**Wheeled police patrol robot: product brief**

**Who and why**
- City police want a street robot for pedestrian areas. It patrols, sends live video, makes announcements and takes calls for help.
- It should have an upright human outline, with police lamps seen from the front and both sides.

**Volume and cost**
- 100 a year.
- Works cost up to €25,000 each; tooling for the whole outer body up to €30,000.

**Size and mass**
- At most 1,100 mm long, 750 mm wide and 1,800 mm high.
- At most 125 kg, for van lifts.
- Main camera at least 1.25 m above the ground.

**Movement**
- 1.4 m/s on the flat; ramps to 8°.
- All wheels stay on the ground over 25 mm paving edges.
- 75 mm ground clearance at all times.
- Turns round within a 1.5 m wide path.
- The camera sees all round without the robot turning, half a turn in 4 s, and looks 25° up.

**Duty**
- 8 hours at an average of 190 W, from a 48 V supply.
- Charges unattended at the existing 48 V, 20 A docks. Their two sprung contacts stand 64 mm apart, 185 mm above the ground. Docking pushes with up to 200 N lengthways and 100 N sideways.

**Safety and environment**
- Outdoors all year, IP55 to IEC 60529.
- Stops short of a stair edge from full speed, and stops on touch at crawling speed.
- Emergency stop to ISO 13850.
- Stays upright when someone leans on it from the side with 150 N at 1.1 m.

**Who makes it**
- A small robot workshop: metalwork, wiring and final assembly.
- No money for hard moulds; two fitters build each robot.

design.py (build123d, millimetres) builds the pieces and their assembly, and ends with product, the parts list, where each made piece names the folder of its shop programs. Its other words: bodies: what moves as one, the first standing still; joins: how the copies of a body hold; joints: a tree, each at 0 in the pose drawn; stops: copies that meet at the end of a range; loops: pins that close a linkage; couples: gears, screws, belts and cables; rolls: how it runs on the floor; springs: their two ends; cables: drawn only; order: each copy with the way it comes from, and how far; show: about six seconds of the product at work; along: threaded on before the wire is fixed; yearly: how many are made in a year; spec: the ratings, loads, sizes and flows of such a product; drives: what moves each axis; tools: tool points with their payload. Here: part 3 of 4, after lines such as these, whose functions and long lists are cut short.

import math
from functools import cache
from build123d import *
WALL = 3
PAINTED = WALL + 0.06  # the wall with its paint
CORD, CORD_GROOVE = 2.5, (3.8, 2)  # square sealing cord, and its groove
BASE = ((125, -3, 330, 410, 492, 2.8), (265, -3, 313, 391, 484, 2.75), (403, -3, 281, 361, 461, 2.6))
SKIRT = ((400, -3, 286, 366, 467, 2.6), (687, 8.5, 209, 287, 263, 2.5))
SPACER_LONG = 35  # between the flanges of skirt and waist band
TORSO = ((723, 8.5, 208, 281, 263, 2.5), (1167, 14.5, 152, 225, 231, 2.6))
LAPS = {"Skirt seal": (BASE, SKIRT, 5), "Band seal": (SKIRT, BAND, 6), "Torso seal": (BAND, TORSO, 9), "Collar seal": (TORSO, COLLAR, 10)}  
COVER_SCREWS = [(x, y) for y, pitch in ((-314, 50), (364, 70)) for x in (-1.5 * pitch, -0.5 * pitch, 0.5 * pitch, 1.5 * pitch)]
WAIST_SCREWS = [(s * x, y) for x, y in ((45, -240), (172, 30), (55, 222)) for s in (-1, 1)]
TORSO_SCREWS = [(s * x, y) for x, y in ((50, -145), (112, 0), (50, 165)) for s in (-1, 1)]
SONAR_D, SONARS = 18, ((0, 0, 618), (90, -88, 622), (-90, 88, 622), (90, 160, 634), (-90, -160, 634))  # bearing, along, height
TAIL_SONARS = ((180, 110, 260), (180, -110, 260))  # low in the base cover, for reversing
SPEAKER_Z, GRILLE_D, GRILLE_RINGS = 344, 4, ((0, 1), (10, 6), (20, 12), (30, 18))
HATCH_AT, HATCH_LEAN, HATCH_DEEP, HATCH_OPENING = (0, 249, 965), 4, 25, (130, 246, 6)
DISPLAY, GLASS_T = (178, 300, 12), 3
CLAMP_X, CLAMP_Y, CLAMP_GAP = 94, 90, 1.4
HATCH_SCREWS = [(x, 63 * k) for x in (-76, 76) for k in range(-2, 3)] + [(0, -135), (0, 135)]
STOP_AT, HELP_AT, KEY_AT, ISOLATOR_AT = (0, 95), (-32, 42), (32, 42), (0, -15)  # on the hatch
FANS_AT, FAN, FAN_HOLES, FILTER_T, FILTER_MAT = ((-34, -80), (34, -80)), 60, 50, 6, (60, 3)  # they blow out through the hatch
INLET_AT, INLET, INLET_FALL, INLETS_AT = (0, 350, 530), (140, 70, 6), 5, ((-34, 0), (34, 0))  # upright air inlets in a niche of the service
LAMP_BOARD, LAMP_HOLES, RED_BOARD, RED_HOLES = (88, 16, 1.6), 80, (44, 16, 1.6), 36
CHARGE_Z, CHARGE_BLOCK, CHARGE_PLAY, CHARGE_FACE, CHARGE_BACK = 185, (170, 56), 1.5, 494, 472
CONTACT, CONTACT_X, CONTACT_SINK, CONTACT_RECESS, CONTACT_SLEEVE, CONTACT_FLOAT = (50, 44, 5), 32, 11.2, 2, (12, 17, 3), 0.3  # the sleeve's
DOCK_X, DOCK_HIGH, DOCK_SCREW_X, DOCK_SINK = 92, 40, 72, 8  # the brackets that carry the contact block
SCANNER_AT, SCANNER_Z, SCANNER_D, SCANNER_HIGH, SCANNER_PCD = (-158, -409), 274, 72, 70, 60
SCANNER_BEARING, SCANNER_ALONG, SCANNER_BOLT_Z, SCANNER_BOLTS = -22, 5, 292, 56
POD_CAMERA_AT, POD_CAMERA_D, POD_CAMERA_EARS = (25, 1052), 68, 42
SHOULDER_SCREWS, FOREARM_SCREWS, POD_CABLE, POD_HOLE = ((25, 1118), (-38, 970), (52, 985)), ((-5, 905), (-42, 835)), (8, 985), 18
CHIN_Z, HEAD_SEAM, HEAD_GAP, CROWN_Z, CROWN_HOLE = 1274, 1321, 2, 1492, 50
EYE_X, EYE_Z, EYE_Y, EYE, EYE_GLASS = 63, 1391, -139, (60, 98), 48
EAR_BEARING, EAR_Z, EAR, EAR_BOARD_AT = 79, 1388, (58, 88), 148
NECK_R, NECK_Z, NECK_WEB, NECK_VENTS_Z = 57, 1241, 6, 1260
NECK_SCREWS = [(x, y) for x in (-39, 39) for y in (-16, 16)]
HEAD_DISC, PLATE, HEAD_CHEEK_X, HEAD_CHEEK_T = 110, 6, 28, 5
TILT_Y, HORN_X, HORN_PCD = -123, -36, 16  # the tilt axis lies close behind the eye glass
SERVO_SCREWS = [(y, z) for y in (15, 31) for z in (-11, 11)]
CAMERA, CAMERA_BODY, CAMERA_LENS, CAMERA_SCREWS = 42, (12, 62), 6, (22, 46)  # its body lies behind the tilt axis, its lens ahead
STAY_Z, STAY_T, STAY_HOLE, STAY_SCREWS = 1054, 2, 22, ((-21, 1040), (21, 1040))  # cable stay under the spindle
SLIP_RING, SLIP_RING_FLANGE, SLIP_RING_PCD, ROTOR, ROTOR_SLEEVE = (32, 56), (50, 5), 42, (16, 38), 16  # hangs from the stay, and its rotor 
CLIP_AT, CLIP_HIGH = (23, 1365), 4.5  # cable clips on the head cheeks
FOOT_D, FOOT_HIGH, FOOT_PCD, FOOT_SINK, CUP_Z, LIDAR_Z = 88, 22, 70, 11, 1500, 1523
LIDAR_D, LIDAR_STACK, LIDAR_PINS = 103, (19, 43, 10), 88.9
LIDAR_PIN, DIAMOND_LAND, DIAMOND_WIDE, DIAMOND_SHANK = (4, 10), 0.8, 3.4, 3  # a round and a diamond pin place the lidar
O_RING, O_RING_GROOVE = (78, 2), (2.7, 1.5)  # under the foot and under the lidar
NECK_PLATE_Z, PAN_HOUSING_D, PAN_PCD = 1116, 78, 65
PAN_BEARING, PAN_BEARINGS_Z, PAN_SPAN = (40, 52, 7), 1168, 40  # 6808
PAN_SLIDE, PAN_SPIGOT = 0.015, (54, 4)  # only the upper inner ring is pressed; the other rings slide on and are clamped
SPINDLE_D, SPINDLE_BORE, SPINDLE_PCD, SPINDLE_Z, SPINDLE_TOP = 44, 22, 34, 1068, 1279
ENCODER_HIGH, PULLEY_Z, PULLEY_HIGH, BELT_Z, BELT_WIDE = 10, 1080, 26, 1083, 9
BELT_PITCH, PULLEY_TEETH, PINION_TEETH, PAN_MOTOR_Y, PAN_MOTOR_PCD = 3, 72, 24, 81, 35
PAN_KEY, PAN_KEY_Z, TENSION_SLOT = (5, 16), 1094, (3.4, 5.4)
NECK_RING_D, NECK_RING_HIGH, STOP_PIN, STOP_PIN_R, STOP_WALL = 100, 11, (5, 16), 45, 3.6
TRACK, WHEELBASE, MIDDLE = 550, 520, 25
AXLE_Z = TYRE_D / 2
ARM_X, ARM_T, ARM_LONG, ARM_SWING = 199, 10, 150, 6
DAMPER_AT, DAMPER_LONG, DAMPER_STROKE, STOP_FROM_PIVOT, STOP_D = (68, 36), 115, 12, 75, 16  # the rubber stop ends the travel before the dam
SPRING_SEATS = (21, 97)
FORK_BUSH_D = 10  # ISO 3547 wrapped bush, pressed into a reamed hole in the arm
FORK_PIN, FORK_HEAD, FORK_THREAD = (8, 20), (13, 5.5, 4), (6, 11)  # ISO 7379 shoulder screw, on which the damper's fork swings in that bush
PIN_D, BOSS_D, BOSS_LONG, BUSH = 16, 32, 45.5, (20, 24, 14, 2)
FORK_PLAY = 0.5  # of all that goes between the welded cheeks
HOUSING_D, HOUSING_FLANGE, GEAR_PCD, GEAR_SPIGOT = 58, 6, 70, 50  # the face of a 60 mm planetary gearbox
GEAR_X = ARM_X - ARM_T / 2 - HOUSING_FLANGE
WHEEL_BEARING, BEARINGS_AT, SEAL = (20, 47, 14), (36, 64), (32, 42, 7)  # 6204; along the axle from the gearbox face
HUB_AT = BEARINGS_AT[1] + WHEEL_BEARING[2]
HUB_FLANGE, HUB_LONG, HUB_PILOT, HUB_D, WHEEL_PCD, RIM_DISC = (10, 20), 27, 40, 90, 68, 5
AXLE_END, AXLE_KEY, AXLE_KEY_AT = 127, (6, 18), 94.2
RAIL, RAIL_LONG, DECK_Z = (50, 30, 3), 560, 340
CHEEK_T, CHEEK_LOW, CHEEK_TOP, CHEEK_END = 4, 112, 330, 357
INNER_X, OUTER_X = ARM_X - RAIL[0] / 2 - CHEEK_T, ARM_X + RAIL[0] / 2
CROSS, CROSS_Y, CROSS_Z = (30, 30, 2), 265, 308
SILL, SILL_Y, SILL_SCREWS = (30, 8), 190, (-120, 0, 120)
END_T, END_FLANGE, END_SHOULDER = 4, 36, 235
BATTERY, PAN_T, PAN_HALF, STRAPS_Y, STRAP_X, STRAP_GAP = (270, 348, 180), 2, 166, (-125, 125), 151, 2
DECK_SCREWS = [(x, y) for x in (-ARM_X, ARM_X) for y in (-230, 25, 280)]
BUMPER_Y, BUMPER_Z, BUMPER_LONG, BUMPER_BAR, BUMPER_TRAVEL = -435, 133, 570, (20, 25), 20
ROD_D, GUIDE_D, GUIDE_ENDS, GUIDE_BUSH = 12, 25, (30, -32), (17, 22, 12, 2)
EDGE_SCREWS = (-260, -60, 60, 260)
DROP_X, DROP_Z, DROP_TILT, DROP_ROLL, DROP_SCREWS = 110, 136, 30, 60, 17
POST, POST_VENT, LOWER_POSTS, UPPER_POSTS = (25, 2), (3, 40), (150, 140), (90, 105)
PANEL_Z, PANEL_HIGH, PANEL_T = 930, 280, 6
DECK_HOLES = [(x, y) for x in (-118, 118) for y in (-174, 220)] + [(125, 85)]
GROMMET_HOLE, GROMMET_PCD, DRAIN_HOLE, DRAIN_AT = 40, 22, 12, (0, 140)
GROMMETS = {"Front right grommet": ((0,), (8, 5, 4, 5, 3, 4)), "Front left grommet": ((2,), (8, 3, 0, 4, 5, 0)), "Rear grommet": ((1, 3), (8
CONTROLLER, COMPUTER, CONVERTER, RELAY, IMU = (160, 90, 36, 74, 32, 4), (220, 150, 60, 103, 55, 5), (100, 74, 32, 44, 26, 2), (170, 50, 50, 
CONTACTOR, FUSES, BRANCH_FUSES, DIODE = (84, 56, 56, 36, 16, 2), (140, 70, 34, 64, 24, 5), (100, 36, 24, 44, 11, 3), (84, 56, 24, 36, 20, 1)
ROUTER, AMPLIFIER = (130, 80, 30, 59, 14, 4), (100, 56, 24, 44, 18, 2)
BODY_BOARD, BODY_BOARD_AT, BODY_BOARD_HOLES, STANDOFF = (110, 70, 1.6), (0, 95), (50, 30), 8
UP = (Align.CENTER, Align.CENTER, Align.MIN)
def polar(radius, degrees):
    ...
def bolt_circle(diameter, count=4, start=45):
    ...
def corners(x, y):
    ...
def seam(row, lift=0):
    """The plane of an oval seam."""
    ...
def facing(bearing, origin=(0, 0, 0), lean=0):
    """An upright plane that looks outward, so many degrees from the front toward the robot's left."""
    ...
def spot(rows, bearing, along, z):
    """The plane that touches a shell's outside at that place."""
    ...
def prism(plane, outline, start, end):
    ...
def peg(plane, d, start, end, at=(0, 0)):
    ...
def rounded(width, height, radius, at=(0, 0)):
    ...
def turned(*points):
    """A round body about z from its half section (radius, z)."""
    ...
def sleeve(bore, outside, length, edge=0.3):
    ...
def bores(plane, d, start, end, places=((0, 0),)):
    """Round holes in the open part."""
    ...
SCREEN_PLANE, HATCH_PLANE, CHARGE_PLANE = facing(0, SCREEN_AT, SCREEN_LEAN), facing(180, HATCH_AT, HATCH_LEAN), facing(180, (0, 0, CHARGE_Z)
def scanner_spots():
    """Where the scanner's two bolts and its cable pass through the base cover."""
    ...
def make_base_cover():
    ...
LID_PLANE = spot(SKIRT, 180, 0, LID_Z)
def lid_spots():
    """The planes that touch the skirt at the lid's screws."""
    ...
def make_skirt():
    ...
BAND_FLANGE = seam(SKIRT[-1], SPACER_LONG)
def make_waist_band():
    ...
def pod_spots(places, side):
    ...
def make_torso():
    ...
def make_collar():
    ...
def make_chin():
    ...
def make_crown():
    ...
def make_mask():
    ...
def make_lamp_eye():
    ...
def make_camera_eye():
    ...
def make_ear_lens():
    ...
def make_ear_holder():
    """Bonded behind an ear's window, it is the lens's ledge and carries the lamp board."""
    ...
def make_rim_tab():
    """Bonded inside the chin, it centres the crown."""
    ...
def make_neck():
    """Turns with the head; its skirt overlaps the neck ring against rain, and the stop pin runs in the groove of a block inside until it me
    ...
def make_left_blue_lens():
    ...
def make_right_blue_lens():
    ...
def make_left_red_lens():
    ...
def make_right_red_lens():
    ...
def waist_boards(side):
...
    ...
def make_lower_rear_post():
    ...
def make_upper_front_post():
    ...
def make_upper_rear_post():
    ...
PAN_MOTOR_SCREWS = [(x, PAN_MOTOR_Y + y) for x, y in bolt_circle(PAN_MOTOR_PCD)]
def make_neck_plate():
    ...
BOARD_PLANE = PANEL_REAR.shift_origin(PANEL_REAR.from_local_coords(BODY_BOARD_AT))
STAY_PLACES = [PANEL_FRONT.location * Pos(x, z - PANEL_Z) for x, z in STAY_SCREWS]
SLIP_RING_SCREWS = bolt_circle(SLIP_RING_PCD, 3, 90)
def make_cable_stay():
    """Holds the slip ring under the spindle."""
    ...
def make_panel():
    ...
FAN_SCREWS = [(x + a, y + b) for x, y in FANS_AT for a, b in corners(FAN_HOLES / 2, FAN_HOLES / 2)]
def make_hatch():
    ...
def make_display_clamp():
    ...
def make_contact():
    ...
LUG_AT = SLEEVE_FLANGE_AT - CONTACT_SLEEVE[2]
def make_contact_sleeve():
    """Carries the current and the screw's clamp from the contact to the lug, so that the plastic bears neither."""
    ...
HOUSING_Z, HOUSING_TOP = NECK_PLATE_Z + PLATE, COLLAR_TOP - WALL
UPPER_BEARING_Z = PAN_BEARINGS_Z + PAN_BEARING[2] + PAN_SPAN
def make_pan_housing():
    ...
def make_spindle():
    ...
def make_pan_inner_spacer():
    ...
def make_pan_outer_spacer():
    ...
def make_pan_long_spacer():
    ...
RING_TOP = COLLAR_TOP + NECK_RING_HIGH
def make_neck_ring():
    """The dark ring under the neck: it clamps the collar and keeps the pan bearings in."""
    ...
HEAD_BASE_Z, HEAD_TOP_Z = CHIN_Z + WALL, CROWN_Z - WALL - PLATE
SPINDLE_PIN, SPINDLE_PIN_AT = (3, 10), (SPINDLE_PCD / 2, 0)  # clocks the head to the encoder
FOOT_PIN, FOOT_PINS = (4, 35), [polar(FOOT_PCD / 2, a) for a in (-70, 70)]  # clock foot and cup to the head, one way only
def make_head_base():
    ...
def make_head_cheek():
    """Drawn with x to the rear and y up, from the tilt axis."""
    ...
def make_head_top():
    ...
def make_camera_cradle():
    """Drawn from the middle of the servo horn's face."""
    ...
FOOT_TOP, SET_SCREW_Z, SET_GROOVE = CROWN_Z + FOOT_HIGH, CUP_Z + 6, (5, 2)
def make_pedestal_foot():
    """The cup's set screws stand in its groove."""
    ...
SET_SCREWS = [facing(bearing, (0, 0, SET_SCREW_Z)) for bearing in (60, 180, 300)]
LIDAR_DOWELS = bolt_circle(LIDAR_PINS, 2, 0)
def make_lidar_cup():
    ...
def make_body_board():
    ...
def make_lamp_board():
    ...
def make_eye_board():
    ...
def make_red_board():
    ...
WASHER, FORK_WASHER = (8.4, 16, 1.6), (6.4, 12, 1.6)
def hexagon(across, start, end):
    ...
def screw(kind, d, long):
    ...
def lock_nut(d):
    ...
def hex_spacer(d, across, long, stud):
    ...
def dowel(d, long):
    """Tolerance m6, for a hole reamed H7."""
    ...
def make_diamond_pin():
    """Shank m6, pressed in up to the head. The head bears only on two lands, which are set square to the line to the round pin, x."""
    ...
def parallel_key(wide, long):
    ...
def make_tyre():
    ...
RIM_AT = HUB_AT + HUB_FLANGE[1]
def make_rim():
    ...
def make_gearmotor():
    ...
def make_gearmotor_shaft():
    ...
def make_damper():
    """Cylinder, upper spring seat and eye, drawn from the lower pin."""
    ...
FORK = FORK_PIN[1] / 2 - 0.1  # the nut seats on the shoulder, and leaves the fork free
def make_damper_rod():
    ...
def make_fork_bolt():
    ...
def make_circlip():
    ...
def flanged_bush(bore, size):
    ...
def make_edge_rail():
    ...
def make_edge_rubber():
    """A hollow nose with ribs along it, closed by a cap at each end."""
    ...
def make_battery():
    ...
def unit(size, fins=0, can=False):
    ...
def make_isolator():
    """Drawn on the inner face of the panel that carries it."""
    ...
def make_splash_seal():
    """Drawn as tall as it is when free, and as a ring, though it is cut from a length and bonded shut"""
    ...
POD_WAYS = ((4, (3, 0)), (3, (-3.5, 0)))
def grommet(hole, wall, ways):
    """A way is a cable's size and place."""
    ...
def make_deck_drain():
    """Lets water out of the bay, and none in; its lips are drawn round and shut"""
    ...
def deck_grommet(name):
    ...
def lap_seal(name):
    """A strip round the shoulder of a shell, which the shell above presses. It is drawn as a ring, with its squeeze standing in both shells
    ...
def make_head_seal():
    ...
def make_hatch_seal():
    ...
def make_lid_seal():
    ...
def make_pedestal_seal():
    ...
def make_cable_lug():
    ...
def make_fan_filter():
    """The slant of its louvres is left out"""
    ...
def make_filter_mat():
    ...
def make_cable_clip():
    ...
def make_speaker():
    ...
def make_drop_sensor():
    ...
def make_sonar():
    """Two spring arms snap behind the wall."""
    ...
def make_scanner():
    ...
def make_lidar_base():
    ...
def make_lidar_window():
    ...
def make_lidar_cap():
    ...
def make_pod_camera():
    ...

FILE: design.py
def make_eye_camera():
    """Drawn about the tilt axis, looking along -y."""
    with BuildPart() as part:
        add(prism(Plane.XZ, rounded(CAMERA, CAMERA, 4), -CAMERA_BODY[1], -CAMERA_BODY[0]))
        add(peg(Plane.XZ, 30, -CAMERA_BODY[0], CAMERA_LENS))
        add([peg(Plane.XZ, d, CAMERA_LENS - deep, CAMERA_LENS) for d, deep in ((22, 2), (12, 4))], mode=Mode.SUBTRACT)
        bores(Plane.XY, 3, -CAMERA / 2, 7 - CAMERA / 2, [(0, y) for y in CAMERA_SCREWS])
    return part.part


HORN_LONG = -HORN_X - HEAD_CHEEK_X


def make_tilt_servo():
    """Drawn on its output face, with x to the rear."""
    with BuildPart() as part:
        extrude(rounded(48, 28.5, 3, (12, 0)), 34)
        bores(Plane.XY, 10.1, 0, 8)
        bores(Plane.XY, 2.5, 0, 6, SERVO_SCREWS)
    return part.part


def make_tilt_horn():
    with BuildPart() as part:
        add(turned((0, -HORN_LONG), (10.25, -HORN_LONG), (10.25, -0.3), (5, -0.3), (5, 7.9), (0, 7.9)))
        bores(Plane.XY, 2.5, -HORN_LONG, 6 - HORN_LONG, bolt_circle(HORN_PCD))
    return part.part


PAN_MOTOR_LONG = 76


def make_pan_motor():
    with BuildPart() as part:
        add(turned((4.05, -2), (11, -2), (11, 0), (21, 0), (21, 34), (20, 35), (20, PAN_MOTOR_LONG), (0, PAN_MOTOR_LONG), (0, 12), (4.05, 12)))
        bores(Plane.XY, 3, 0, 8, bolt_circle(PAN_MOTOR_PCD))
    return part.part


def make_pan_motor_shaft():
    with BuildPart() as part:
        add(peg(Plane.XY, 8, PULLEY_Z - HOUSING_Z, 11.9))
        add(prism(Plane.XY, rounded(2, 9, 0.1, (4.5, 0)), PULLEY_Z - HOUSING_Z, -10), mode=Mode.SUBTRACT)
    return part.part


def pulley_radius(teeth):
    return teeth * BELT_PITCH / (2 * math.pi) - 0.38  # HTD 3M


def pulley(teeth, bore, hub):
    r, low = pulley_radius(teeth), BELT_Z - PULLEY_Z - 0.5
    high = low + BELT_WIDE + 1
    with BuildPart() as part:
        add(turned((bore / 2, 0), (hub / 2, 0), (hub / 2, low - 1), (r + 2.5, low - 1), (r + 2.5, low), (r, low), (r, high), (r + 2.5, high), (r + 2.5, high + 1), (hub / 2, high + 1), (hub / 2, PULLEY_HIGH), (bore / 2, PULLEY_HIGH)))
        bores(Plane.XY, 1.9, low, high, bolt_circle(2 * r - 0.5, teeth, 180 / teeth))
    return part.part


def make_pan_pulley():
    with BuildPart() as part:
        add(pulley(PULLEY_TEETH, PAN_BEARING[0] + 0.04, 50))
        with Locations((11.2, 0, 0)):
            Box(22.4, PAN_KEY[0], PULLEY_HIGH, align=UP, mode=Mode.SUBTRACT)
    return part.part


def make_pan_pinion():
    with BuildPart() as part:
        add(pulley(PINION_TEETH, 8.02, 19))
        bores(Plane.YZ, 4, 0, 12, [(0, 20)])
    return part.part


def make_pan_belt():
    def loop(grow):
        a, b = pulley_radius(PULLEY_TEETH) + grow, pulley_radius(PINION_TEETH) + grow
        c, s = polar(1, math.degrees(math.asin((a - b) / PAN_MOTOR_Y)))
        with BuildSketch(mode=Mode.PRIVATE) as sketch:
            with BuildLine():
                ThreePointArc((-a * c, a * s), (0, -a), (a * c, a * s))
                Line((a * c, a * s), (b * c, PAN_MOTOR_Y + b * s))
                ThreePointArc((b * c, PAN_MOTOR_Y + b * s), (0, PAN_MOTOR_Y + b), (-b * c, PAN_MOTOR_Y + b * s))
                Line((-b * c, PAN_MOTOR_Y + b * s), (-a * c, a * s))
            make_face()
        return sketch.sketch
    return plate(loop(1.3), BELT_WIDE, [loop(0)])


def make_encoder_head():
    return plate(disc(PAN_HOUSING_D), ENCODER_HIGH, (), ((51, [(0, 0)]), (4.5, bolt_circle(PAN_PCD))))


def make_encoder_ring():
    with BuildPart() as part:
        add(sleeve(PAN_BEARING[0] + 0.04, 50, ENCODER_HIGH))
        bores(Plane.XZ, 3, 0, 26, [(0, ENCODER_HIGH / 2)])
    return part.part


def make_slip_ring():
    """Drawn from its flange's face."""
    (d, long), (flange, t) = SLIP_RING, SLIP_RING_FLANGE
    with BuildPart() as part:
        add(turned((0, -long), (d / 2, -long), (d / 2, -t), (flange / 2, -t), (flange / 2, 0), (ROTOR[0] / 2 + 0.05, 0), (ROTOR[0] / 2 + 0.05, -30), (0, -30)))
        bores(Plane.XY, 3, -t, 0, SLIP_RING_SCREWS)
    return part.part


def make_slip_ring_rotor():
    r, high = ROTOR[0] / 2, ROTOR[1]
    return turned((0, -29.9), (r, -29.9), (r, high - 1), (r - 1, high), (0, high))


SLOTTED_NUT_HIGH = 11


def make_slotted_nut():
    return plate(disc(58), SLOTTED_NUT_HIGH, [rounded(6, 6, 0.5, at) for at in bolt_circle(59, 4, 0)], ((PAN_BEARING[0], [(0, 0)]),))


def make_v_ring():
    """As sold its bore is 40; it is drawn with a part of its stretch, and 1 mm into the ring that its lip presses on"""
    r = SPINDLE_D / 2 - 0.7
    return turned((r, 3), (r + 1.5, 3), (r + 4.5, -1), (r + 5.5, -0.4), (r + 3.5, 3.6), (r + 5.5, 4), (r + 4.5, 8), (r, 8))


def make_fan():
    with BuildPart() as part:
        add(plate(rounded(FAN, FAN, 4), 15, (), ((FAN - 3, [(0, 0)]), (4.5, corners(FAN_HOLES / 2, FAN_HOLES / 2)))))
        Cylinder(12, 14, align=UP)
        with PolarLocations(0, 2):
            Box(FAN - 2, 3, 2, align=UP)
            Box(3, FAN - 2, 2, align=UP)
        with Locations((0, 0, 8)), PolarLocations(18.5, 7):
            Box(17, 12, 1, rotation=(35, 0, 0))
    return part.part


def button(head, high):
    return turned((0, -38), (9, -38), (10, -37), (10, -16), (11, -15), (11, 0), (14.5, 0), (14.5, 4), (9, 5), (9, high - 9), (head / 2, high - 8), (head / 2, high - 3), (head / 2 - 5, high), (0, high))


def make_key_switch():
    with BuildPart() as part:
        add(button(24, 15))
        add(prism(Plane.XY, rounded(2, 9, 0.5), 5, 15), mode=Mode.SUBTRACT)
    return part.part


def make_button_nut():
    with BuildPart() as part:
        add(hexagon(27, 0, 5))
        Hole(11)
    return part.part


def slab(size, radius):
    return plate(rounded(*size[:2], radius), size[2])


def make_insert():
    return turned((2, -8), (2.5, -8), (2.5, 0), (2, 0))


# ---- Where each copy stands

CORNERS = {"front right": (-1, -1), "front left": (1, -1), "rear right": (-1, 1), "rear left": (1, 1)}
FLIP = Rot(180, 0, 0)
HOME = [Location()]


def place(origin, x, z):
    return Plane(origin, x_dir=x, z_dir=z).location


def each(bases, places, z=0, flip=False):
    """A copy at each of the places on each base, upright or turned over."""
    return [base * Pos(*p, z) * (FLIP if flip else Location()) for base in bases for p in places]


def along(bases, *heights, flip=False):
    return [base * Pos(0, 0, z) * (FLIP if flip else Location()) for base in bases for z in heights]


def across(x, y, z):
    """On a bolt's line through the cheeks of each corner, with z outward."""
    return [place((s * x, MIDDLE + e * y, z), (0, -e, 0), (s, 0, 0)) for s, e in CORNERS.values()]


HUBS = across(GEAR_X, WHEELBASE / 2, AXLE_Z)
ARMS = [place((s * ARM_X, MIDDLE + e * WHEELBASE / 2, AXLE_Z), (0, -e, 0), (-e, 0, 0)) for s, e in CORNERS.values()]
PIVOTS, STOPS = across(ARM_X, PIVOT_Y, AXLE_Z), across(ARM_X, STOP_Y, AXLE_Z)
LOWER_EYES, UPPER_EYES = across(ARM_X, DAMPER_Y, DAMPER_Z), across(ARM_X, DAMPER_Y, DAMPER_Z + DAMPER_LONG)
DAMPERS = [Pos(at.position) for at in LOWER_EYES]
OVER_CHEEK = RAIL[0] / 2 + CHEEK_T
BELLY = [Pos(0, MIDDLE, CHEEK_LOW - PAN_T)]
FRONT, REAR = [facing(0, (0, FRONT_Y, 0)).location], [facing(180, (0, REAR_Y, 0)).location]
BAR = [facing(0, (0, BUMPER_Y, BUMPER_Z)).location]
GUIDES = each(FRONT, [(x, BUMPER_Z) for x, _ in RODS], sum(GUIDE_ENDS) / 2)
DROPS = [end * foot for end in FRONT + REAR for foot in DROP_FEET]
SCREEN_FACE, HATCH_FACE = [SCREEN_PLANE.location], [HATCH_PLANE.offset(-HATCH_DEEP).location]
CONTACTS = each([CHARGE_PLANE.location], CONTACT_PLACES)
SCANNER = [Pos(*SCANNER_AT, SCANNER_Z) * Rot(0, 0, SCANNER_BEARING)]
SCANNER_BOLT_AT = [plane.location for plane in scanner_spots()[:2]]
EARS = [Rot(0, 0, s * EAR_BEARING) for s in (-1, 1)]
EYES = [facing(0, (s * EYE_X, EYE_Y, EYE_Z)).location for s in (-1, 1)]
DECK_ENTRIES = [DECK.location * Pos(x, y) * Rot(0, 0, 180 * (x < 0)) for x, y in DECK_HOLES]
LID_PLACES = [plane.location for plane in lid_spots()]
POD_ENTRIES = [pod_spots([POD_CABLE], s)[0].location * Rot(0, 0, 180 * (s < 0)) for s in (-1, 1)]
PAN_MOTOR = [Pos(0, PAN_MOTOR_Y, HOUSING_Z)]
SERVO = [place((-HEAD_CHEEK_X, TILT_Y, EYE_Z), (0, 1, 0), (1, 0, 0))]


def both_pods(plane):
    """A plane on the left pod, after its twin on the right."""
    twin = lambda v: (-v.X, v.Y, v.Z)
    return [place(twin(plane.origin), twin(plane.x_dir), twin(plane.z_dir)), plane.location]


POD_CAMERAS, POD_LAMPS = both_pods(POD_EYE), both_pods(pod_lamp_plane())
UPRIGHT = Rot(0, 0, 90) * Pos(0, 0, -LAMP_BOARD[2])
LAMP_BOARDS = [
    *(board.location for s in (-1, 1) for board in waist_boards(s)[:2]),
    *(ear * facing(0, (0, -EAR_BOARD_AT, EAR_Z)).location * UPRIGHT for ear in EARS),
    *(lamp * Pos(0, 0, -10) * UPRIGHT for lamp in POD_LAMPS),
]
RED_BOARDS, EYE_BOARD = [waist_boards(s)[2].location for s in (-1, 1)], [EYES[1] * Pos(0, 0, -13) * UPRIGHT]
LAMP_SCREWS, RED_SCREWS = ([(-pitch / 2, 0), (pitch / 2, 0)] for pitch in (LAMP_HOLES, RED_HOLES))


def up(z):
    return [Pos(0, 0, z)]


def posts(name, x):
    low, _, y = POSTS[name]
    return [Pos(s * x, y, height(low, y)) for s in (-1, 1)]


FILTERS = each(HATCH_FACE, FANS_AT, WALL) + each([INLET_PLANE.location], INLETS_AT)
AT = {
    "Inner cheek": [place((x, MIDDLE, 0), (0, 1, 0), (1, 0, 0)) for x in (-INNER_X - CHEEK_T, INNER_X)],
    "Outer cheek": [place((x, MIDDLE, 0), (0, 1, 0), (1, 0, 0)) for x in (-OUTER_X - CHEEK_T, OUTER_X)],
    "Rail": [place((x, MIDDLE, DECK_Z - RAIL[1] / 2), (-1, 0, 0), (0, 1, 0)) for x in (-ARM_X, ARM_X)],
    "Cross tube": [place((0, MIDDLE + e * CROSS_Y, CROSS_Z), (0, 1, 0), (1, 0, 0)) for e in (-1, 1)],
    "Sill": [Pos(0, MIDDLE + e * SILL_Y, CHEEK_LOW) for e in (-1, 1)],
    "Front plate": HOME, "Rear plate": HOME, "Lead grommet": each(REAR, LEAD_HOLES), "Dock bracket": [Pos(0, 0, CHARGE_Z) * Rot(0, turn, 0) for turn in (180, 0)],
    "Rivet nut": each(HOME, DECK_SCREWS, DECK_Z - 13),
    "Belly pan": BELLY, "Battery": along(BELLY, PAN_T), "Battery strap": each(BELLY, [(0, y) for y in STRAPS_Y], PAN_T),
    "Battery pad": each(BELLY, [(0, y) for y in STRAPS_Y], PAN_T + BATTERY[2]),
    "Pan screw": each(BELLY, PAN_SCREWS, flip=True), "Strap screw": each(BELLY, STRAP_SCREWS, flip=True), "Strap nut": each(BELLY, STRAP_SCREWS, 2 * PAN_T),
    "Arm": ARMS, "Arm boss": along(PIVOTS, -BOSS_LONG / 2),
    "Pivot bush": [at * turn * Pos(0, 0, BOSS_LONG / 2) for at in PIVOTS for turn in (Location(), FLIP)],
    "Pivot pin": along(PIVOTS, OVER_CHEEK), "Pivot washer": along(PIVOTS, -OVER_CHEEK, flip=True), "Pivot nut": along(PIVOTS, -OVER_CHEEK - HEAVY_WASHER[2], flip=True),
    "Stop bush": along(STOPS, (FORK_PLAY - RAIL[0]) / 2), "Stop bolt": along(STOPS, OVER_CHEEK), "Stop nut": along(STOPS, -OVER_CHEEK, flip=True),
    "Damper": DAMPERS, "Damper rod": DAMPERS, "Damper spring": along(DAMPERS, SPRING_SEATS[0]),
    "Damper bolt": along(UPPER_EYES, OVER_CHEEK), "Damper nut": along(UPPER_EYES, -OVER_CHEEK, flip=True),
    "Fork bush": along(LOWER_EYES, -ARM_T / 2), "Fork bolt": along(LOWER_EYES, FORK),

    "Fork washer": along(LOWER_EYES, FORK - FORK_PIN[1], flip=True), "Fork nut": along(LOWER_EYES, FORK - FORK_PIN[1] - FORK_WASHER[2], flip=True),
    "Gearmotor": HUBS, "Gearmotor shaft": HUBS, "Gearmotor screw": each(HUBS, bolt_circle(GEAR_PCD), HOUSING_FLANGE + ARM_T),
    "Bearing housing": HUBS, "Wheel bearing outer ring": along(HUBS, *BEARINGS_AT), "Wheel bearing inner ring": along(HUBS, *BEARINGS_AT),
    "Inner spacer": along(HUBS, BEARINGS_AT[0] + WHEEL_BEARING[2]), "Outer spacer": along(HUBS, BEARINGS_AT[0] + WHEEL_BEARING[2]),
    "Circlip": along(HUBS, BEARINGS_AT[0] - 1.75), "Lip seal": along(HUBS, HUB_AT + 1),
    "Axle": HUBS, "Axle key": each(HUBS, [(WHEEL_BEARING[0] / 2 - 3.5, 0)], AXLE_KEY_AT), "Hub": along(HUBS, HUB_AT),
    "Axle washer": along(HUBS, HUB_AT + HUB_LONG), "Axle nut": along(HUBS, HUB_AT + HUB_LONG + HEAVY_WASHER[2]),
    "Rim": HUBS, "Tyre": HUBS, "Wheel screw": each(HUBS, bolt_circle(WHEEL_PCD), RIM_AT + RIM_DISC), "Hub cap": HUBS[:2],
    "Rod guide": along(GUIDES, -GUIDE_LONG / 2), "Guide bush": [at * turn * Pos(0, 0, GUIDE_LONG / 2) for at in GUIDES for turn in (Location(), FLIP)],
    "Bumper bar": BAR, "Edge rail": along(BAR, BUMPER_BAR[0]), "Safety edge": along(BAR, BUMPER_BAR[0] + 10), "Edge screw": each(BAR, [(x, 0) for x in EDGE_SCREWS], flip=True),
    "Bumper rod": each(BAR, RODS), "Bumper spring": each(BAR, RODS, -ROD_FREE), "Rod pin": [Pos(x, BUMPER_Y - ROD_PIN_AT, BUMPER_Z - ROD_PIN[1] / 2) for x, _ in RODS],
    "Rod washer": each(BAR, RODS, -ROD_LONG, True), "Rod nut": each(BAR, RODS, -ROD_LONG - WASHER[2], True),
    "Speaker": each(FRONT, [(0, SPEAKER_Z)]), "Speaker screw": each(FRONT, SPEAKER_TAPS, 4),
    "Drop sensor": DROPS, "Drop sensor screw": each(DROPS, [(-DROP_SCREWS, 0), (DROP_SCREWS, 0)], 3),
    "Deck": up(DECK_Z), "Deck screw": each([DECK.location], DECK_SCREWS), "Waist plate": [WAIST.location], "Top ring": [TOP_RING.location],
    "Lower front post": posts("lower front", LOWER_POSTS[0]), "Lower rear post": posts("lower rear", LOWER_POSTS[0]),
    "Upper front post": posts("upper front", UPPER_POSTS[0]), "Upper rear post": posts("upper rear", UPPER_POSTS[0]),
    "Splash wall": HOME, "Splash seal": HOME, "Deck drain": each([DECK.location], [DRAIN_AT]), **{name: [DECK_ENTRIES[k] for k in entries] for name, (entries, _) in GROMMETS.items()},
    "Neck plate": up(NECK_PLATE_Z), "Panel": [PANEL_REAR.offset(-PANEL_T).location],
    **{name: unit_places(name) for name in UNITS},
    "Deck unit screw": along(unit_screws(DECK), 3), "Rear unit screw": along(unit_screws(PANEL_REAR), 3), "Front unit screw": along(unit_screws(PANEL_FRONT), 3),
    "Board standoff": each([BOARD_PLANE.location], corners(*BODY_BOARD_HOLES)), "Body board": along([BOARD_PLANE.location], STANDOFF),
    "Board screw": each([BOARD_PLANE.location], corners(*BODY_BOARD_HOLES), STANDOFF + BODY_BOARD[2]),
    "Pan housing": HOME, "Spindle": HOME, "Neck ring": HOME,
    "Pan bearing outer ring": along(HOME, PAN_BEARINGS_Z, UPPER_BEARING_Z), "Pan bearing inner ring": along(HOME, PAN_BEARINGS_Z, UPPER_BEARING_Z),
    "Pan inner spacer": up(UPPER_BEARING_Z - PAN_SPAN), "Pan outer spacer": up(UPPER_BEARING_Z - PAN_SPAN), "Pan long spacer": up(NECK_PLATE_Z),
    "Encoder head": up(NECK_PLATE_Z - ENCODER_HIGH), "Encoder ring": up(NECK_PLATE_Z - ENCODER_HIGH),
    "Encoder screw": [facing(0, (0, (PAN_SLIDE - PAN_BEARING[0]) / 2 - 4, NECK_PLATE_Z - ENCODER_HIGH / 2)).location],
    "Pan housing screw": each(HOME, bolt_circle(PAN_PCD), NECK_PLATE_Z - ENCODER_HIGH, True),
    "Pan key": [Pos(PAN_BEARING[0] / 2 - 3, 0, PAN_KEY_Z)], "Pan pulley": up(PULLEY_Z), "Spindle nut": up(PULLEY_Z - SLOTTED_NUT_HIGH),
    "Pan motor": PAN_MOTOR, "Pan motor shaft": PAN_MOTOR, "Pan motor screw": each(HOME, PAN_MOTOR_SCREWS, NECK_PLATE_Z, True),
    "Pan pinion": [Pos(0, PAN_MOTOR_Y, PULLEY_Z)], "Pinion screw": [place((8.5, PAN_MOTOR_Y, PULLEY_Z + 20), (0, 1, 0), (1, 0, 0))], "Pan belt": up(BELT_Z),
    "Neck ring screw": each(HOME, bolt_circle(PAN_PCD), RING_TOP - 5), "Stop pin": [Pos(0, STOP_PIN_R, RING_TOP - 8)], "V-ring": up(RING_TOP),
    "Base cover": HOME, "Cover screw": each([seam(BASE[-1]).location], COVER_SCREWS),
    "Scanner mount": HOME, "Scanner": SCANNER, "Scanner screw": each(SCANNER, bolt_circle(SCANNER_PCD), -5, True),
    "Scanner bolt": along(SCANNER_BOLT_AT, 5), "Scanner nut": along(SCANNER_BOLT_AT, -PAINTED, flip=True),
    "Contact block": HOME, "Block screw": each([CHARGE_PLANE.location], DOCK_SCREWS, CHARGE_FACE - DOCK_SINK),
    "Contact": along(CONTACTS, CHARGE_FACE - CONTACT_RECESS), "Contact screw": along(CONTACTS, CHARGE_FACE - CONTACT_RECESS + CONTACT[2]), "Contact sleeve": along(CONTACTS, LUG_AT),
    "Cable lug": along(CONTACTS, LUG_AT, flip=True), "Lug washer": along(CONTACTS, LUG_AT - 1, flip=True), "Lug nut": along(CONTACTS, LUG_AT - 2, flip=True),
    **dict.fromkeys(LAPS, HOME), "Service frame": [LID_PLANE.location], "Lid seal": HOME, "Service lid": [LID_PLANE.location], "Lid insert": along(LID_PLACES, -LID_SEAT - 0.2), "Lid screw": along(LID_PLACES, 0.03),
    "Cable stay": HOME, "Stay screw": along(STAY_PLACES, STAY_T), "Slip ring": up(STAY_Z), "Slip ring rotor": up(STAY_Z), "Rotor sleeve": up(SPINDLE_Z + 3),
    "Slip ring screw": each(HOME, SLIP_RING_SCREWS, STAY_Z + STAY_T), "Spindle pin": each(HOME, [SPINDLE_PIN_AT], SPINDLE_TOP - 6),
    "Skirt": HOME, "Sonar": [spot(rows, *at).location for rows, places in ((SKIRT, SONARS), (BASE, TAIL_SONARS)) for at in places], "Waist spacer": each([seam(SKIRT[-1]).location], WAIST_SCREWS),
    "Waist band": HOME, "Band screw": each([BAND_FLANGE.location], WAIST_SCREWS, PAINTED),
    "Left blue lens": HOME, "Right blue lens": HOME, "Left red lens": HOME, "Right red lens": HOME,
    "Left lamp holder": HOME, "Right lamp holder": HOME, "Lamp board": LAMP_BOARDS, "Red board": RED_BOARDS, "Eye board": EYE_BOARD,
    "Lamp screw": each(LAMP_BOARDS[:4], LAMP_SCREWS, LAMP_BOARD[2]) + each(RED_BOARDS, RED_SCREWS, RED_BOARD[2]) + each(LAMP_BOARDS[4:6] + EYE_BOARD, LAMP_SCREWS, flip=True),
    "Torso": HOME, "Torso screw": each([seam(TORSO[-1]).location], TORSO_SCREWS),
    "Screen bezel": SCREEN_FACE, "Screen glass": along(SCREEN_FACE, -GLASS_DEEP - GLASS_T), "Display": along(SCREEN_FACE, -DISPLAY_DEEP),
    "Display pad": each(SCREEN_FACE, [(0, -CLAMP_Y), (0, CLAMP_Y)], -CLAMP_DEEP), "Hatch seal": along(HATCH_FACE, -CORD_GROOVE[1]), "Pod grommet": POD_ENTRIES, "Head seal": up(HEAD_SEAM),
    "Display clamp": each(SCREEN_FACE, [(0, -CLAMP_Y), (0, CLAMP_Y)], -CLAMP_DEEP - 2), "Clamp screw": each(SCREEN_FACE, corners(CLAMP_X, CLAMP_Y), -CLAMP_DEEP - 2, True),
    "Hatch frame": [HATCH_PLANE.location], "Hatch insert": each(HATCH_FACE, HATCH_SCREWS), "Hatch": HATCH_FACE, "Hatch screw": each(HATCH_FACE, HATCH_SCREWS, WALL),
    "Stop button": each(HATCH_FACE, [STOP_AT], WALL), "Help button": each(HATCH_FACE, [HELP_AT], WALL), "Isolator": each(HATCH_FACE, [ISOLATOR_AT]),
    "Key switch": each(HATCH_FACE, [KEY_AT], WALL), "Button nut": each(HATCH_FACE, [STOP_AT, HELP_AT, KEY_AT], flip=True) + each(HATCH_FACE, [ISOLATOR_AT], WALL),
    "Fan": each(HATCH_FACE, FANS_AT, flip=True), "Fan filter": FILTERS, "Filter mat": FILTERS, "Fan screw": each(HATCH_FACE, FAN_SCREWS, WALL + FILTER_T), "Fan nut": each(HATCH_FACE, FAN_SCREWS, -15, True),
    "Inlet screw": each([INLET_PLANE.location], INLET_SCREWS, FILTER_T), "Inlet nut": each([INLET_PLANE.location], INLET_SCREWS, -WALL, True),
    "Left shoulder": HOME, "Right shoulder": HOME, "Left forearm": HOME, "Right forearm": HOME,
    "Pod screw": along([plane.location for s in (-1, 1) for plane in pod_spots(SHOULDER_SCREWS + FOREARM_SCREWS, s)], -WALL - 0.02, flip=True),
    "Pod lens": along(POD_LAMPS[:1], 1.5, flip=True) + along(POD_LAMPS[1:], -1.5), "Pod camera": POD_CAMERAS, "Pod camera screw": each(POD_CAMERAS, [(-POD_CAMERA_EARS, 0), (POD_CAMERA_EARS, 0)], -15, True),
    "Collar": HOME, "Neck": HOME, "Chin": HOME, "Crown": HOME, "Mask": HOME,
    "Neck screw": each(HOME, NECK_SCREWS, CHIN_Z - NECK_WEB, True), "Rim tab": [Rot(0, 0, a) for a in (45, 135, 225, 315)],
    "Camera eye": EYES[:1], "Eye glass": EYES[:1], "Lamp eye": EYES[1:], "Ear lens": EARS, "Ear holder": EARS,
    "Head base": up(HEAD_BASE_Z), "Head top": up(HEAD_TOP_Z), "Head screw": each(HOME, bolt_circle(SPINDLE_PCD), HEAD_BASE_Z + PLATE),
    "Head cheek": [place((x, TILT_Y, EYE_Z), (0, 1, 0), (1, 0, 0)) for x in (-HEAD_CHEEK_X - HEAD_CHEEK_T, HEAD_CHEEK_X)],
    "Cable clip": [place((s * HEAD_CHEEK_X, *CLIP_AT), (0, 1, 0), (-s, 0, 0)) for s in (-1, 1)],
    "Tilt servo": SERVO, "Tilt horn": SERVO, "Servo screw": each(SERVO, SERVO_SCREWS, -HEAD_CHEEK_T, True), "Horn screw": each(SERVO, bolt_circle(HORN_PCD), -HORN_LONG - 2, True),
    "Camera cradle": [Pos(HORN_X, TILT_Y, EYE_Z)], "Eye camera": [Pos(-EYE_X, TILT_Y, EYE_Z)],
    "Camera screw": each(HOME, [(-EYE_X, TILT_Y + y) for y in CAMERA_SCREWS], EYE_Z - CAMERA / 2 - 2, True),
    "Pedestal foot": HOME, "Foot screw": each(HOME, bolt_circle(FOOT_PCD, 4, 0), FOOT_TOP - FOOT_SINK), "Lidar cup": HOME,
    "Foot pin": each(HOME, FOOT_PINS, FOOT_TOP + 4.5 - FOOT_PIN[1]), "Pedestal seal": along(HOME, CROWN_Z + O_RING_GROOVE[1] - O_RING[1] / 2, LIDAR_Z - O_RING_GROOVE[1] + O_RING[1] / 2),
    "Cup screw": along([plane.location for plane in SET_SCREWS], FOOT_D / 2 - SET_GROOVE[1] + 8), "Lidar screw": along(HOME, FOOT_TOP, flip=True),
    "Lidar dowel": each(HOME, LIDAR_DOWELS[:1], LIDAR_Z - LIDAR_PIN[1] / 2), "Diamond pin": each(HOME, LIDAR_DOWELS[1:], LIDAR_Z - LIDAR_PIN[1] / 2),
    "Lidar base": up(LIDAR_Z), "Lidar window": up(LIDAR_Z + LIDAR_STACK[0]), "Lidar cap": up(LIDAR_Z + sum(LIDAR_STACK[:2])),
}


def copies(name, piece):
    return [at * piece for at in AT[name]]


if __name__ == "__main__":
    assembly = Compound(children=[
        *copies("Base cover", make_base_cover()),  # Base cover
        *copies("Skirt", make_skirt()),  # Skirt
        *copies("Waist band", make_waist_band()),  # Waist band
        *copies("Torso", make_torso()),  # Torso
        *copies("Collar", make_collar()),  # Collar
        *copies("Chin", make_chin()),  # Chin
        *copies("Crown", make_crown()),  # Crown
        *copies("Mask", make_mask()),  # Mask
        *copies("Neck", make_neck()),  # Neck
        *copies("Rim tab", make_rim_tab()),  # Rim tab
        *copies("Ear lens", make_ear_lens()),  # Ear lens
        *copies("Ear holder", make_ear_holder()),  # Ear holder
        *copies("Camera eye", make_camera_eye()),  # Camera eye
        *copies("Lamp eye", make_lamp_eye()),  # Lamp eye
        *copies("Eye glass", plate(disc(EYE_GLASS), 3)),  # Eye glass
        *copies("Left shoulder", make_left_shoulder()),  # Left shoulder
        *copies("Right shoulder", make_right_shoulder()),  # Right shoulder
        *copies("Left forearm", make_left_forearm()),  # Left forearm
        *copies("Right forearm", make_right_forearm()),  # Right forearm
        *copies("Pod lens", make_pod_lens()),  # Pod lens
        *copies("Left blue lens", make_left_blue_lens()),  # Left blue lens
        *copies("Right blue lens", make_right_blue_lens()),  # Right blue lens
        *copies("Left red lens", make_left_red_lens()),  # Left red lens
        *copies("Right red lens", make_right_red_lens()),  # Right red lens
        *copies("Left lamp holder", make_left_lamp_holder()),  # Left lamp holder
        *copies("Right lamp holder", make_right_lamp_holder()),  # Right lamp holder
        *copies("Screen bezel", make_screen_bezel()),  # Screen bezel
        *copies("Hatch frame", make_hatch_frame()),  # Hatch frame
        *copies("Service lid", make_service_lid()),  # Service lid
        *copies("Service frame", make_service_frame()),  # Service frame
        *copies("Cable stay", make_cable_stay()),  # Cable stay
        *copies("Hatch", make_hatch()),  # Hatch
        *copies("Display clamp", make_display_clamp()),  # Display clamp
        *copies("Splash wall", make_splash_wall()),  # Splash wall
        *copies("Scanner mount", make_scanner_mount()),  # Scanner mount
        *copies("Contact block", make_contact_block()),  # Contact block
        *copies("Contact", make_contact()),  # Contact
        *copies("Contact sleeve", make_contact_sleeve()),  # Contact sleeve
        *copies("Hub cap", make_hub_cap()),  # Hub cap
        *copies("Inner cheek", make_inner_cheek()),  # Inner cheek
        *copies("Outer cheek", make_outer_cheek()),  # Outer cheek
        *copies("Rail", make_rail()),  # Rail
        *copies("Cross tube", make_cross_tube()),  # Cross tube
        *copies("Sill", make_sill()),  # Sill
        *copies("Front plate", make_front_plate()),  # Front plate
        *copies("Rear plate", make_rear_plate()),  # Rear plate
        *copies("Dock bracket", make_dock_bracket()),  # Dock bracket
        *copies("Belly pan", make_belly_pan()),  # Belly pan
        *copies("Battery strap", make_battery_strap()),  # Battery strap
        *copies("Arm", make_arm()),  # Arm
        *copies("Arm boss", make_arm_boss()),  # Arm boss
        *copies("Pivot pin", make_pivot_pin()),  # Pivot pin
        *copies("Bearing housing", make_bearing_housing()),  # Bearing housing
        *copies("Axle", make_axle()),  # Axle
        *copies("Inner spacer", make_inner_spacer()),  # Inner spacer
        *copies("Outer spacer", make_outer_spacer()),  # Outer spacer
        *copies("Hub", make_hub()),  # Hub
        *copies("Bumper bar", make_bumper_bar()),  # Bumper bar
        *copies("Bumper rod", make_bumper_rod()),  # Bumper rod
        *copies("Rod guide", make_rod_guide()),  # Rod guide
        *copies("Bumper spring", make_bumper_spring()),  # Bumper spring
        *copies("Deck", make_deck()),  # Deck
        *copies("Waist plate", make_waist_plate()),  # Waist plate
        *copies("Top ring", make_top_ring()),  # Top ring
        *copies("Lower front post", make_lower_front_post()),  # Lower front post
        *copies("Lower rear post", make_lower_rear_post()),  # Lower rear post
        *copies("Upper front post", make_upper_front_post()),  # Upper front post
        *copies("Upper rear post", make_upper_rear_post()),  # Upper rear post
        *copies("Neck plate", make_neck_plate()),  # Neck plate
        *copies("Panel", make_panel()),  # Panel
        *copies("Pan housing", make_pan_housing()),  # Pan housing
        *copies("Spindle", make_spindle()),  # Spindle
        *copies("Pan inner spacer", make_pan_inner_spacer()),  # Pan inner spacer
        *copies("Pan outer spacer", make_pan_outer_spacer()),  # Pan outer spacer
        *copies("Pan long spacer", make_pan_long_spacer()),  # Pan long spacer
        *copies("Head base", make_head_base()),  # Head base
        *copies("Head cheek", make_head_cheek()),  # Head cheek
        *copies("Head top", make_head_top()),  # Head top
        *copies("Neck ring", make_neck_ring()),  # Neck ring
        *copies("Camera cradle", make_camera_cradle()),  # Camera cradle
        *copies("Pedestal foot", make_pedestal_foot()),  # Pedestal foot
        *copies("Lidar cup", make_lidar_cup()),  # Lidar cup
        *copies("Body board", make_body_board()),  # Body board
        *copies("Lamp board", make_lamp_board()),  # Lamp board
        *copies("Red board", make_red_board()),  # Red board
        *copies("Eye board", make_eye_board()),  # Eye board
        *copies("Tyre", make_tyre()),  # Tyre
        *copies("Rim", make_rim()),  # Rim
        *copies("Gearmotor", make_gearmotor()),  # Gearmotor
        *copies("Gearmotor shaft", make_gearmotor_shaft()),  # Gearmotor shaft
        *copies("Damper", make_damper()),  # Damper
        *copies("Damper rod", make_damper_rod()),  # Damper rod
        *copies("Damper spring", sleeve(27, 38, SPRING_SEATS[1] - SPRING_SEATS[0], 0)),  # Damper spring
        *copies("Pivot bush", flanged_bush(PIN_D, BUSH)),  # Pivot bush
        *copies("Fork bush", sleeve(FORK_PIN[0] + 0.06, FORK_BUSH_D + 0.04, ARM_T)),  # Fork bush
        *copies("Guide bush", flanged_bush(ROD_D, GUIDE_BUSH)),  # Guide bush
        *copies("Stop bush", sleeve(8.2, STOP_D, RAIL[0] - FORK_PLAY, 0)),  # Stop bush
        *copies("Wheel bearing outer ring", sleeve(28.7, *WHEEL_BEARING[1:])),  # Wheel bearing outer ring
        *copies("Wheel bearing inner ring", sleeve(WHEEL_BEARING[0], 28.6, WHEEL_BEARING[2], 0)),  # Wheel bearing inner ring
        *copies("Circlip", make_circlip()),  # Circlip
        *copies("Lip seal", sleeve(SEAL[0], SEAL[1] + 0.3, SEAL[2] - 1)),  # Lip seal
        *copies("Axle key", parallel_key(*AXLE_KEY)),  # Axle key
        *copies("Pan key", parallel_key(*PAN_KEY)),  # Pan key
        *copies("Rivet nut", sleeve(6, 9, 13, 0)),  # Rivet nut
        *copies("Edge rail", make_edge_rail()),  # Edge rail
        *copies("Safety edge", make_edge_rubber()),  # Safety edge
        *copies("Battery", make_battery()),  # Battery
        *copies("Motor controller", unit(CONTROLLER, 5)),  # Motor controller
        *copies("Computer", unit(COMPUTER, 11)),  # Computer
        *copies("Converter 24 V", unit(CONVERTER, 3)),  # Converter 24 V
        *copies("Converter 12 V", unit(CONVERTER, 3)),  # Converter 12 V
        *copies("Safety relay", unit(RELAY)),  # Safety relay
        *copies("Contactor", unit(CONTACTOR, can=True)),  # Contactor
        *copies("Inertial unit", unit(IMU)),  # Inertial unit
        *copies("Fuse block", unit(FUSES)),  # Fuse block
        *copies("Branch fuses", unit(BRANCH_FUSES)),  # Branch fuses
        *copies("Isolator", make_isolator()),  # Isolator
        *copies("Router", unit(ROUTER)),  # Router
        *copies("Charging diode", unit(DIODE, 3)),  # Charging diode
        *copies("Amplifier", unit(AMPLIFIER, 3)),  # Amplifier
        *copies("Speaker", make_speaker()),  # Speaker
        *copies("Drop sensor", make_drop_sensor()),  # Drop sensor
        *copies("Sonar", make_sonar()),  # Sonar
        *copies("Scanner", make_scanner()),  # Scanner
        *copies("Screen glass", slab((*DISPLAY[:2], GLASS_T), 2)),  # Screen glass
        *copies("Display", slab(DISPLAY, 2)),  # Display
        *copies("Pod camera", make_pod_camera()),  # Pod camera
        *copies("Eye camera", make_eye_camera()),  # Eye camera
        *copies("Lidar base", make_lidar_base()),  # Lidar base
        *copies("Lidar window", make_lidar_window()),  # Lidar window
        *copies("Lidar cap", make_lidar_cap()),  # Lidar cap
        *copies("Tilt servo", make_tilt_servo()),  # Tilt servo
        *copies("Tilt horn", make_tilt_horn()),  # Tilt horn
        *copies("Pan motor", make_pan_motor()),  # Pan motor
        *copies("Pan motor shaft", make_pan_motor_shaft()),  # Pan motor shaft
        *copies("Pan pulley", make_pan_pulley()),  # Pan pulley
        *copies("Pan pinion", make_pan_pinion()),  # Pan pinion
        *copies("Pan belt", make_pan_belt()),  # Pan belt
        *copies("Pan bearing outer ring", sleeve(44.6, *PAN_BEARING[1:])),  # Pan bearing outer ring
        *copies("Pan bearing inner ring", sleeve(PAN_BEARING[0], 44.5, PAN_BEARING[2])),  # Pan bearing inner ring
        *copies("Encoder head", make_encoder_head()),  # Encoder head
        *copies("Encoder ring", make_encoder_ring()),  # Encoder ring
        *copies("Slip ring", make_slip_ring()),  # Slip ring
        *copies("Slip ring rotor", make_slip_ring_rotor()),  # Slip ring rotor
        *copies("Rotor sleeve", sleeve(ROTOR[0] - 0.2, SPINDLE_BORE + 0.3, ROTOR_SLEEVE, 1)),  # Rotor sleeve
        *copies("Spindle nut", make_slotted_nut()),  # Spindle nut
        *copies("V-ring", make_v_ring()),  # V-ring
        *copies("Splash seal", make_splash_seal()),  # Splash seal
        *copies("Front right grommet", deck_grommet("Front right grommet")),  # Front right grommet
        *copies("Front left grommet", deck_grommet("Front left grommet")),  # Front left grommet
        *copies("Rear grommet", deck_grommet("Rear grommet")),  # Rear grommet
        *copies("Battery grommet", deck_grommet("Battery grommet")),  # Battery grommet
        *copies("Pod grommet", grommet(POD_HOLE, WALL, POD_WAYS)),  # Pod grommet
        *copies("Skirt seal", lap_seal("Skirt seal")),  # Skirt seal
        *copies("Band seal", lap_seal("Band seal")),  # Band seal
        *copies("Torso seal", lap_seal("Torso seal")),  # Torso seal
        *copies("Collar seal", lap_seal("Collar seal")),  # Collar seal
        *copies("Head seal", make_head_seal()),  # Head seal
        *copies("Hatch seal", make_hatch_seal()),  # Hatch seal
        *copies("Lid seal", make_lid_seal()),  # Lid seal
        *copies("Pedestal seal", make_pedestal_seal()),  # Pedestal seal
        *copies("Battery pad", slab((240, 28, STRAP_GAP + 1), 2)),  # Battery pad
        *copies("Display pad", slab((160, 16, 2), 2)),  # Display pad
        *copies("Cable lug", make_cable_lug()),  # Cable lug
        *copies("Fan filter", make_fan_filter()),  # Fan filter
        *copies("Filter mat", make_filter_mat()),  # Filter mat
        *copies("Lead grommet", grommet(LEAD_HOLE, END_T, [(5, (0, 0))])),  # Lead grommet
        *copies("Deck drain", make_deck_drain()),  # Deck drain
        *copies("Cable clip", make_cable_clip()),  # Cable clip
        *copies("Fan", make_fan()),  # Fan
        *copies("Stop button", button(40, 24)),  # Stop button
        *copies("Help button", button(28, 15)),  # Help button
        *copies("Key switch", make_key_switch()),  # Key switch
        *copies("Button nut", make_button_nut()),  # Button nut
        *copies("Waist spacer", hex_spacer(4, 8, SPACER_LONG, 10)),  # Waist spacer
        *copies("Board standoff", hex_spacer(3, 5.5, STANDOFF, 5)),  # Board standoff
        *copies("Hatch insert", make_insert()),  # Hatch insert
        *copies("Lid insert", make_insert()),  # Lid insert
        *copies("Stop pin", dowel(*STOP_PIN)),  # Stop pin
        *copies("Lidar dowel", dowel(*LIDAR_PIN)),  # Lidar dowel

        *copies("Diamond pin", make_diamond_pin()),  # Diamond pin
        *copies("Foot pin", dowel(*FOOT_PIN)),  # Foot pin
        *copies("Spindle pin", dowel(*SPINDLE_PIN)),  # Spindle pin
        *copies("Rod pin", dowel(*ROD_PIN)),  # Rod pin
        *copies("Lidar screw", screw("ISO4762", 6.35, 15.9)),  # Lidar screw
        *copies("Pan screw", screw("ISO7380", 6, 12)),  # Pan screw
        *copies("Strap screw", screw("ISO7380", 6, 14)),  # Strap screw
        *copies("Strap nut", lock_nut(6)),  # Strap nut
        *copies("Pivot washer", sleeve(*HEAVY_WASHER, 0)),  # Pivot washer
        *copies("Pivot nut", lock_nut(12)),  # Pivot nut
        *copies("Stop bolt", screw("ISO7380", 8, 70)),  # Stop bolt
        *copies("Stop nut", lock_nut(8)),  # Stop nut
        *copies("Damper bolt", screw("ISO7380", 8, 70)),  # Damper bolt
        *copies("Damper nut", lock_nut(8)),  # Damper nut
        *copies("Fork bolt", make_fork_bolt()),  # Fork bolt
        *copies("Fork washer", sleeve(*FORK_WASHER, 0)),  # Fork washer
        *copies("Fork nut", lock_nut(FORK_THREAD[0])),  # Fork nut
        *copies("Gearmotor screw", screw("ISO4762", 5, 25)),  # Gearmotor screw
        *copies("Axle washer", sleeve(*HEAVY_WASHER, 0)),  # Axle washer
        *copies("Axle nut", lock_nut(12)),  # Axle nut
        *copies("Wheel screw", screw("ISO4762", 8, 16)),  # Wheel screw
        *copies("Edge screw", screw("ISO7380", 5, 30)),  # Edge screw
        *copies("Rod washer", sleeve(*WASHER, 0)),  # Rod washer
        *copies("Rod nut", lock_nut(8)),  # Rod nut
        *copies("Speaker screw", screw("ISO7380", 4, 8)),  # Speaker screw
        *copies("Drop sensor screw", screw("ISO7380", 4, 8)),  # Drop sensor screw
        *copies("Deck screw", screw("ISO4762", 6, 20)),  # Deck screw
        *copies("Deck unit screw", screw("ISO4762", 4, 10)),  # Deck unit screw
        *copies("Rear unit screw", screw("ISO4762", 4, 8)),  # Rear unit screw
        *copies("Front unit screw", screw("ISO4762", 4, 8)),  # Front unit screw
        *copies("Board screw", screw("ISO4762", 3, 6)),  # Board screw
        *copies("Pan housing screw", screw("ISO4762", 4, 25)),  # Pan housing screw
        *copies("Pan motor screw", screw("ISO4762", 3, 12)),  # Pan motor screw
        *copies("Pinion screw", screw("ISO4026", 4, 5)),  # Pinion screw
        *copies("Encoder screw", screw("ISO4026", 3, 4)),  # Encoder screw
        *copies("Neck ring screw", screw("ISO4762", 4, 18)),  # Neck ring screw
        *copies("Cover screw", screw("ISO7380", 4, 8)),  # Cover screw
        *copies("Lid screw", screw("ISO7380", 4, 10)),  # Lid screw
        *copies("Stay screw", screw("ISO7380", 4, 8)),  # Stay screw
        *copies("Slip ring screw", screw("ISO7380", 3, 6)),  # Slip ring screw
        *copies("Scanner screw", screw("ISO4762", 3, 10)),  # Scanner screw
        *copies("Scanner bolt", screw("ISO7380", 5, 16)),  # Scanner bolt
        *copies("Scanner nut", lock_nut(5)),  # Scanner nut
        *copies("Contact screw", screw("ISO10642", 5, 40)),  # Contact screw
        *copies("Block screw", screw("ISO7380", 5, 20)),  # Block screw
        *copies("Lug washer", sleeve(5.3, 10, 1, 0)),  # Lug washer
        *copies("Lug nut", lock_nut(5)),  # Lug nut
        *copies("Band screw", screw("ISO7380", 4, 10)),  # Band screw
        *copies("Lamp screw", screw("TAPPING", 2.9, 9.5)),  # Lamp screw
        *copies("Torso screw", screw("ISO7380", 4, 10)),  # Torso screw
        *copies("Clamp screw", screw("TAPPING", 2.9, 9.5)),  # Clamp screw
        *copies("Hatch screw", screw("ISO7380", 4, 10)),  # Hatch screw
        *copies("Fan screw", screw("ISO7380", 4, 30)),  # Fan screw
        *copies("Fan nut", lock_nut(4)),  # Fan nut
        *copies("Inlet screw", screw("ISO7380", 4, 16)),  # Inlet screw
        *copies("Inlet nut", lock_nut(4)),  # Inlet nut
        *copies("Pod screw", screw("TAPPING", 4.2, 13)),  # Pod screw
        *copies("Pod camera screw", screw("TAPPING", 2.9, 9.5)),  # Pod camera screw
        *copies("Neck screw", screw("ISO4762", 4, 16)),  # Neck screw
        *copies("Head screw", screw("ISO4762", 4, 14)),  # Head screw
        *copies("Servo screw", screw("ISO7380", 2.5, 8)),  # Servo screw
        *copies("Horn screw", screw("ISO7380", 2.5, 6)),  # Horn screw
        *copies("Camera screw", screw("ISO7380", 3, 8)),  # Camera screw
        *copies("Foot screw", screw("ISO4762", 4, 20)),  # Foot screw
        *copies("Cup screw", screw("ISO4026", 4, 8)),  # Cup screw
    ])


# ---- The product


def every(*pieces):
    return [f"{name}-{k + 1}" for name in pieces for k in range(len(AT[name]))]


def share(k, *pieces, of=4):
    """The copies that belong to one corner, or to one side."""
    return [copy for name in pieces for n in [len(AT[name]) // of] for copy in every(name)[k * n:(k + 1) * n]]


def thread(d, pitch, start, end, male=False):
    return {"male": male, "d": d, "pitch": pitch, "from": list(start), "to": list(end)}


def taps(d, pitch, places, z0, z1):
    return [thread(d, pitch, (*p, z0), (*p, z1)) for p in places]


def made(material, finish, **more):
    return {"material": material, "finish": finish, **more}


def bought(name, grams=None, finish=None, material=None, **more):
    return {"bought": name, **{key: value for key, value in (("grams", grams), ("finish", finish), ("material", material)) if value}, **more}


STEEL, ALUMINIUM, SHEET_ALUMINIUM = "mild steel S235", "aluminium 6061-T6", "aluminium 5052-H32"
WHITE, DARK, BLACK = "#f2f2f0 paint", "#26282d paint", "#17181b paint"
GEARMOTOR = "brushless servo gearmotor 48 V 400 W 3000 rpm, planetary 28:1, 1.3 N m spring brake with latching hand release, 1024-line encoder, IP65"
DAMPER = "coil-over damper 115 mm with fork and bushed eye, 30 N/mm spring, free length 89"
WHEEL = "pneumatic wheel 11 x 3.30-6 on aluminium rim"
EDGE = "safety edge 570 mm on aluminium rail, 8k2 monitored, trips at 20 N"
LIDAR = "16-line lidar 12 V 8 W, Ethernet, IP67"
PAN_DRIVE = "servo gearmotor 24 V 30 W, planetary 33:1, with CAN driver"
TILT_DRIVE = "bus servo 12 V, 1 N m rated, with gearing and encoder"
ENCODER = "absolute magnetic ring encoder 40 mm bore, 5 to 24 V"
PAN_BALLS = "ball bearing 6808-2RS 40 x 52 x 7"
HEAD_SLIP_RING = "capsule slip ring, two powered Ethernet lines and six ways of 2 A"

# Every screw without a lock nut goes in with medium thread-locker, except those in plastics or their inserts.
PIECES = {
    "Base cover": made("ASA", DARK),
    "Skirt": made("ASA", WHITE),
    "Waist band": made("ASA", BLACK),
    "Torso": made("ASA", WHITE),
    "Collar": made("ASA", DARK),
    "Chin": made("ASA", WHITE),
    "Crown": made("ASA", WHITE),
    "Mask": made("PA12", BLACK),
    "Neck": made("PA12", WHITE),
    "Rim tab": made("PA12", "white plastic"),
    "Ear lens": made("acrylic", "#a9b4f5 plastic"),
    "Ear holder": made("PA12", "white plastic"),
    "Camera eye": made("acrylic", "white plastic"),
    "Lamp eye": made("acrylic", "white plastic"),
    "Eye glass": bought("coated protective glass 48 x 3", 14, "#14171c glass", "glass"),
    "Left shoulder": made("PA12", WHITE),
    "Right shoulder": made("PA12", WHITE),
    "Left forearm": made("PA12", WHITE),
    "Right forearm": made("PA12", WHITE),
    "Pod lens": made("acrylic", "#cdd2e6 plastic"),
    "Left blue lens": made("acrylic", "#1b9fd8 plastic"),
    "Right blue lens": made("acrylic", "#1b9fd8 plastic"),
    "Left red lens": made("acrylic", "#d0202c plastic"),
    "Right red lens": made("acrylic", "#d0202c plastic"),
    "Left lamp holder": made("PA12", "white plastic"),
    "Right lamp holder": made("PA12", "white plastic"),
    "Screen bezel": made("PA12", WHITE),
    "Hatch frame": made("PA12", WHITE),
    "Service lid": made("PA12", WHITE),
    "Service frame": made("PA12", "white plastic"),
    "Cable stay": made(SHEET_ALUMINIUM, "aluminium"),
    "Hatch": made(SHEET_ALUMINIUM, WHITE),
    "Display clamp": made(SHEET_ALUMINIUM, "aluminium"),
    "Splash wall": made(SHEET_ALUMINIUM, "aluminium"),
    "Scanner mount": made("PA12", DARK),
    "Contact block": made("PA12", "black plastic"),
    "Contact": made("copper", "nickel"),
    "Contact sleeve": made("brass C360", "nickel"),
    "Hub cap": made("PA12", DARK),
    "Inner cheek": made(STEEL, BLACK),
    "Outer cheek": made(STEEL, BLACK),
    "Rail": made(STEEL, BLACK),
    "Cross tube": made(STEEL, BLACK),
    "Sill": made(STEEL, BLACK),
    "Front plate": made(STEEL, BLACK),
    "Rear plate": made(STEEL, BLACK),
    "Dock bracket": made(STEEL, BLACK),
    "Belly pan": made(STEEL, BLACK),
    "Battery strap": made(STEEL, BLACK),
    "Arm": made(STEEL, BLACK),
    "Arm boss": made(STEEL, BLACK),
    "Pivot pin": made("steel C45", "zinc steel"),
    "Bearing housing": made(ALUMINIUM, "black anodised aluminium"),
    "Axle": made("steel C45", "blackened steel"),
    "Inner spacer": made(STEEL, "steel"),
    "Outer spacer": made(STEEL, "steel"),
    "Hub": made("steel C45", "zinc steel"),
    "Bumper bar": made(ALUMINIUM, BLACK),
    "Bumper rod": made("alloy steel 42CrMo4", "nickel", threads=[thread(8, 1.25, (0, 0, -ROD_LONG - 2), (0, 0, -ROD_LONG - ROD_STUD), True)]),
    "Rod guide": made(STEEL, BLACK),
    "Bumper spring": made("stainless steel 304", "stainless steel"),
    "Deck": made(ALUMINIUM, "aluminium"),
    "Waist plate": made(ALUMINIUM, "aluminium"),
    "Top ring": made(ALUMINIUM, "aluminium"),
    "Lower front post": made(ALUMINIUM, "aluminium"),
    "Lower rear post": made(ALUMINIUM, "aluminium"),
    "Upper front post": made(ALUMINIUM, "aluminium"),
    "Upper rear post": made(ALUMINIUM, "aluminium"),
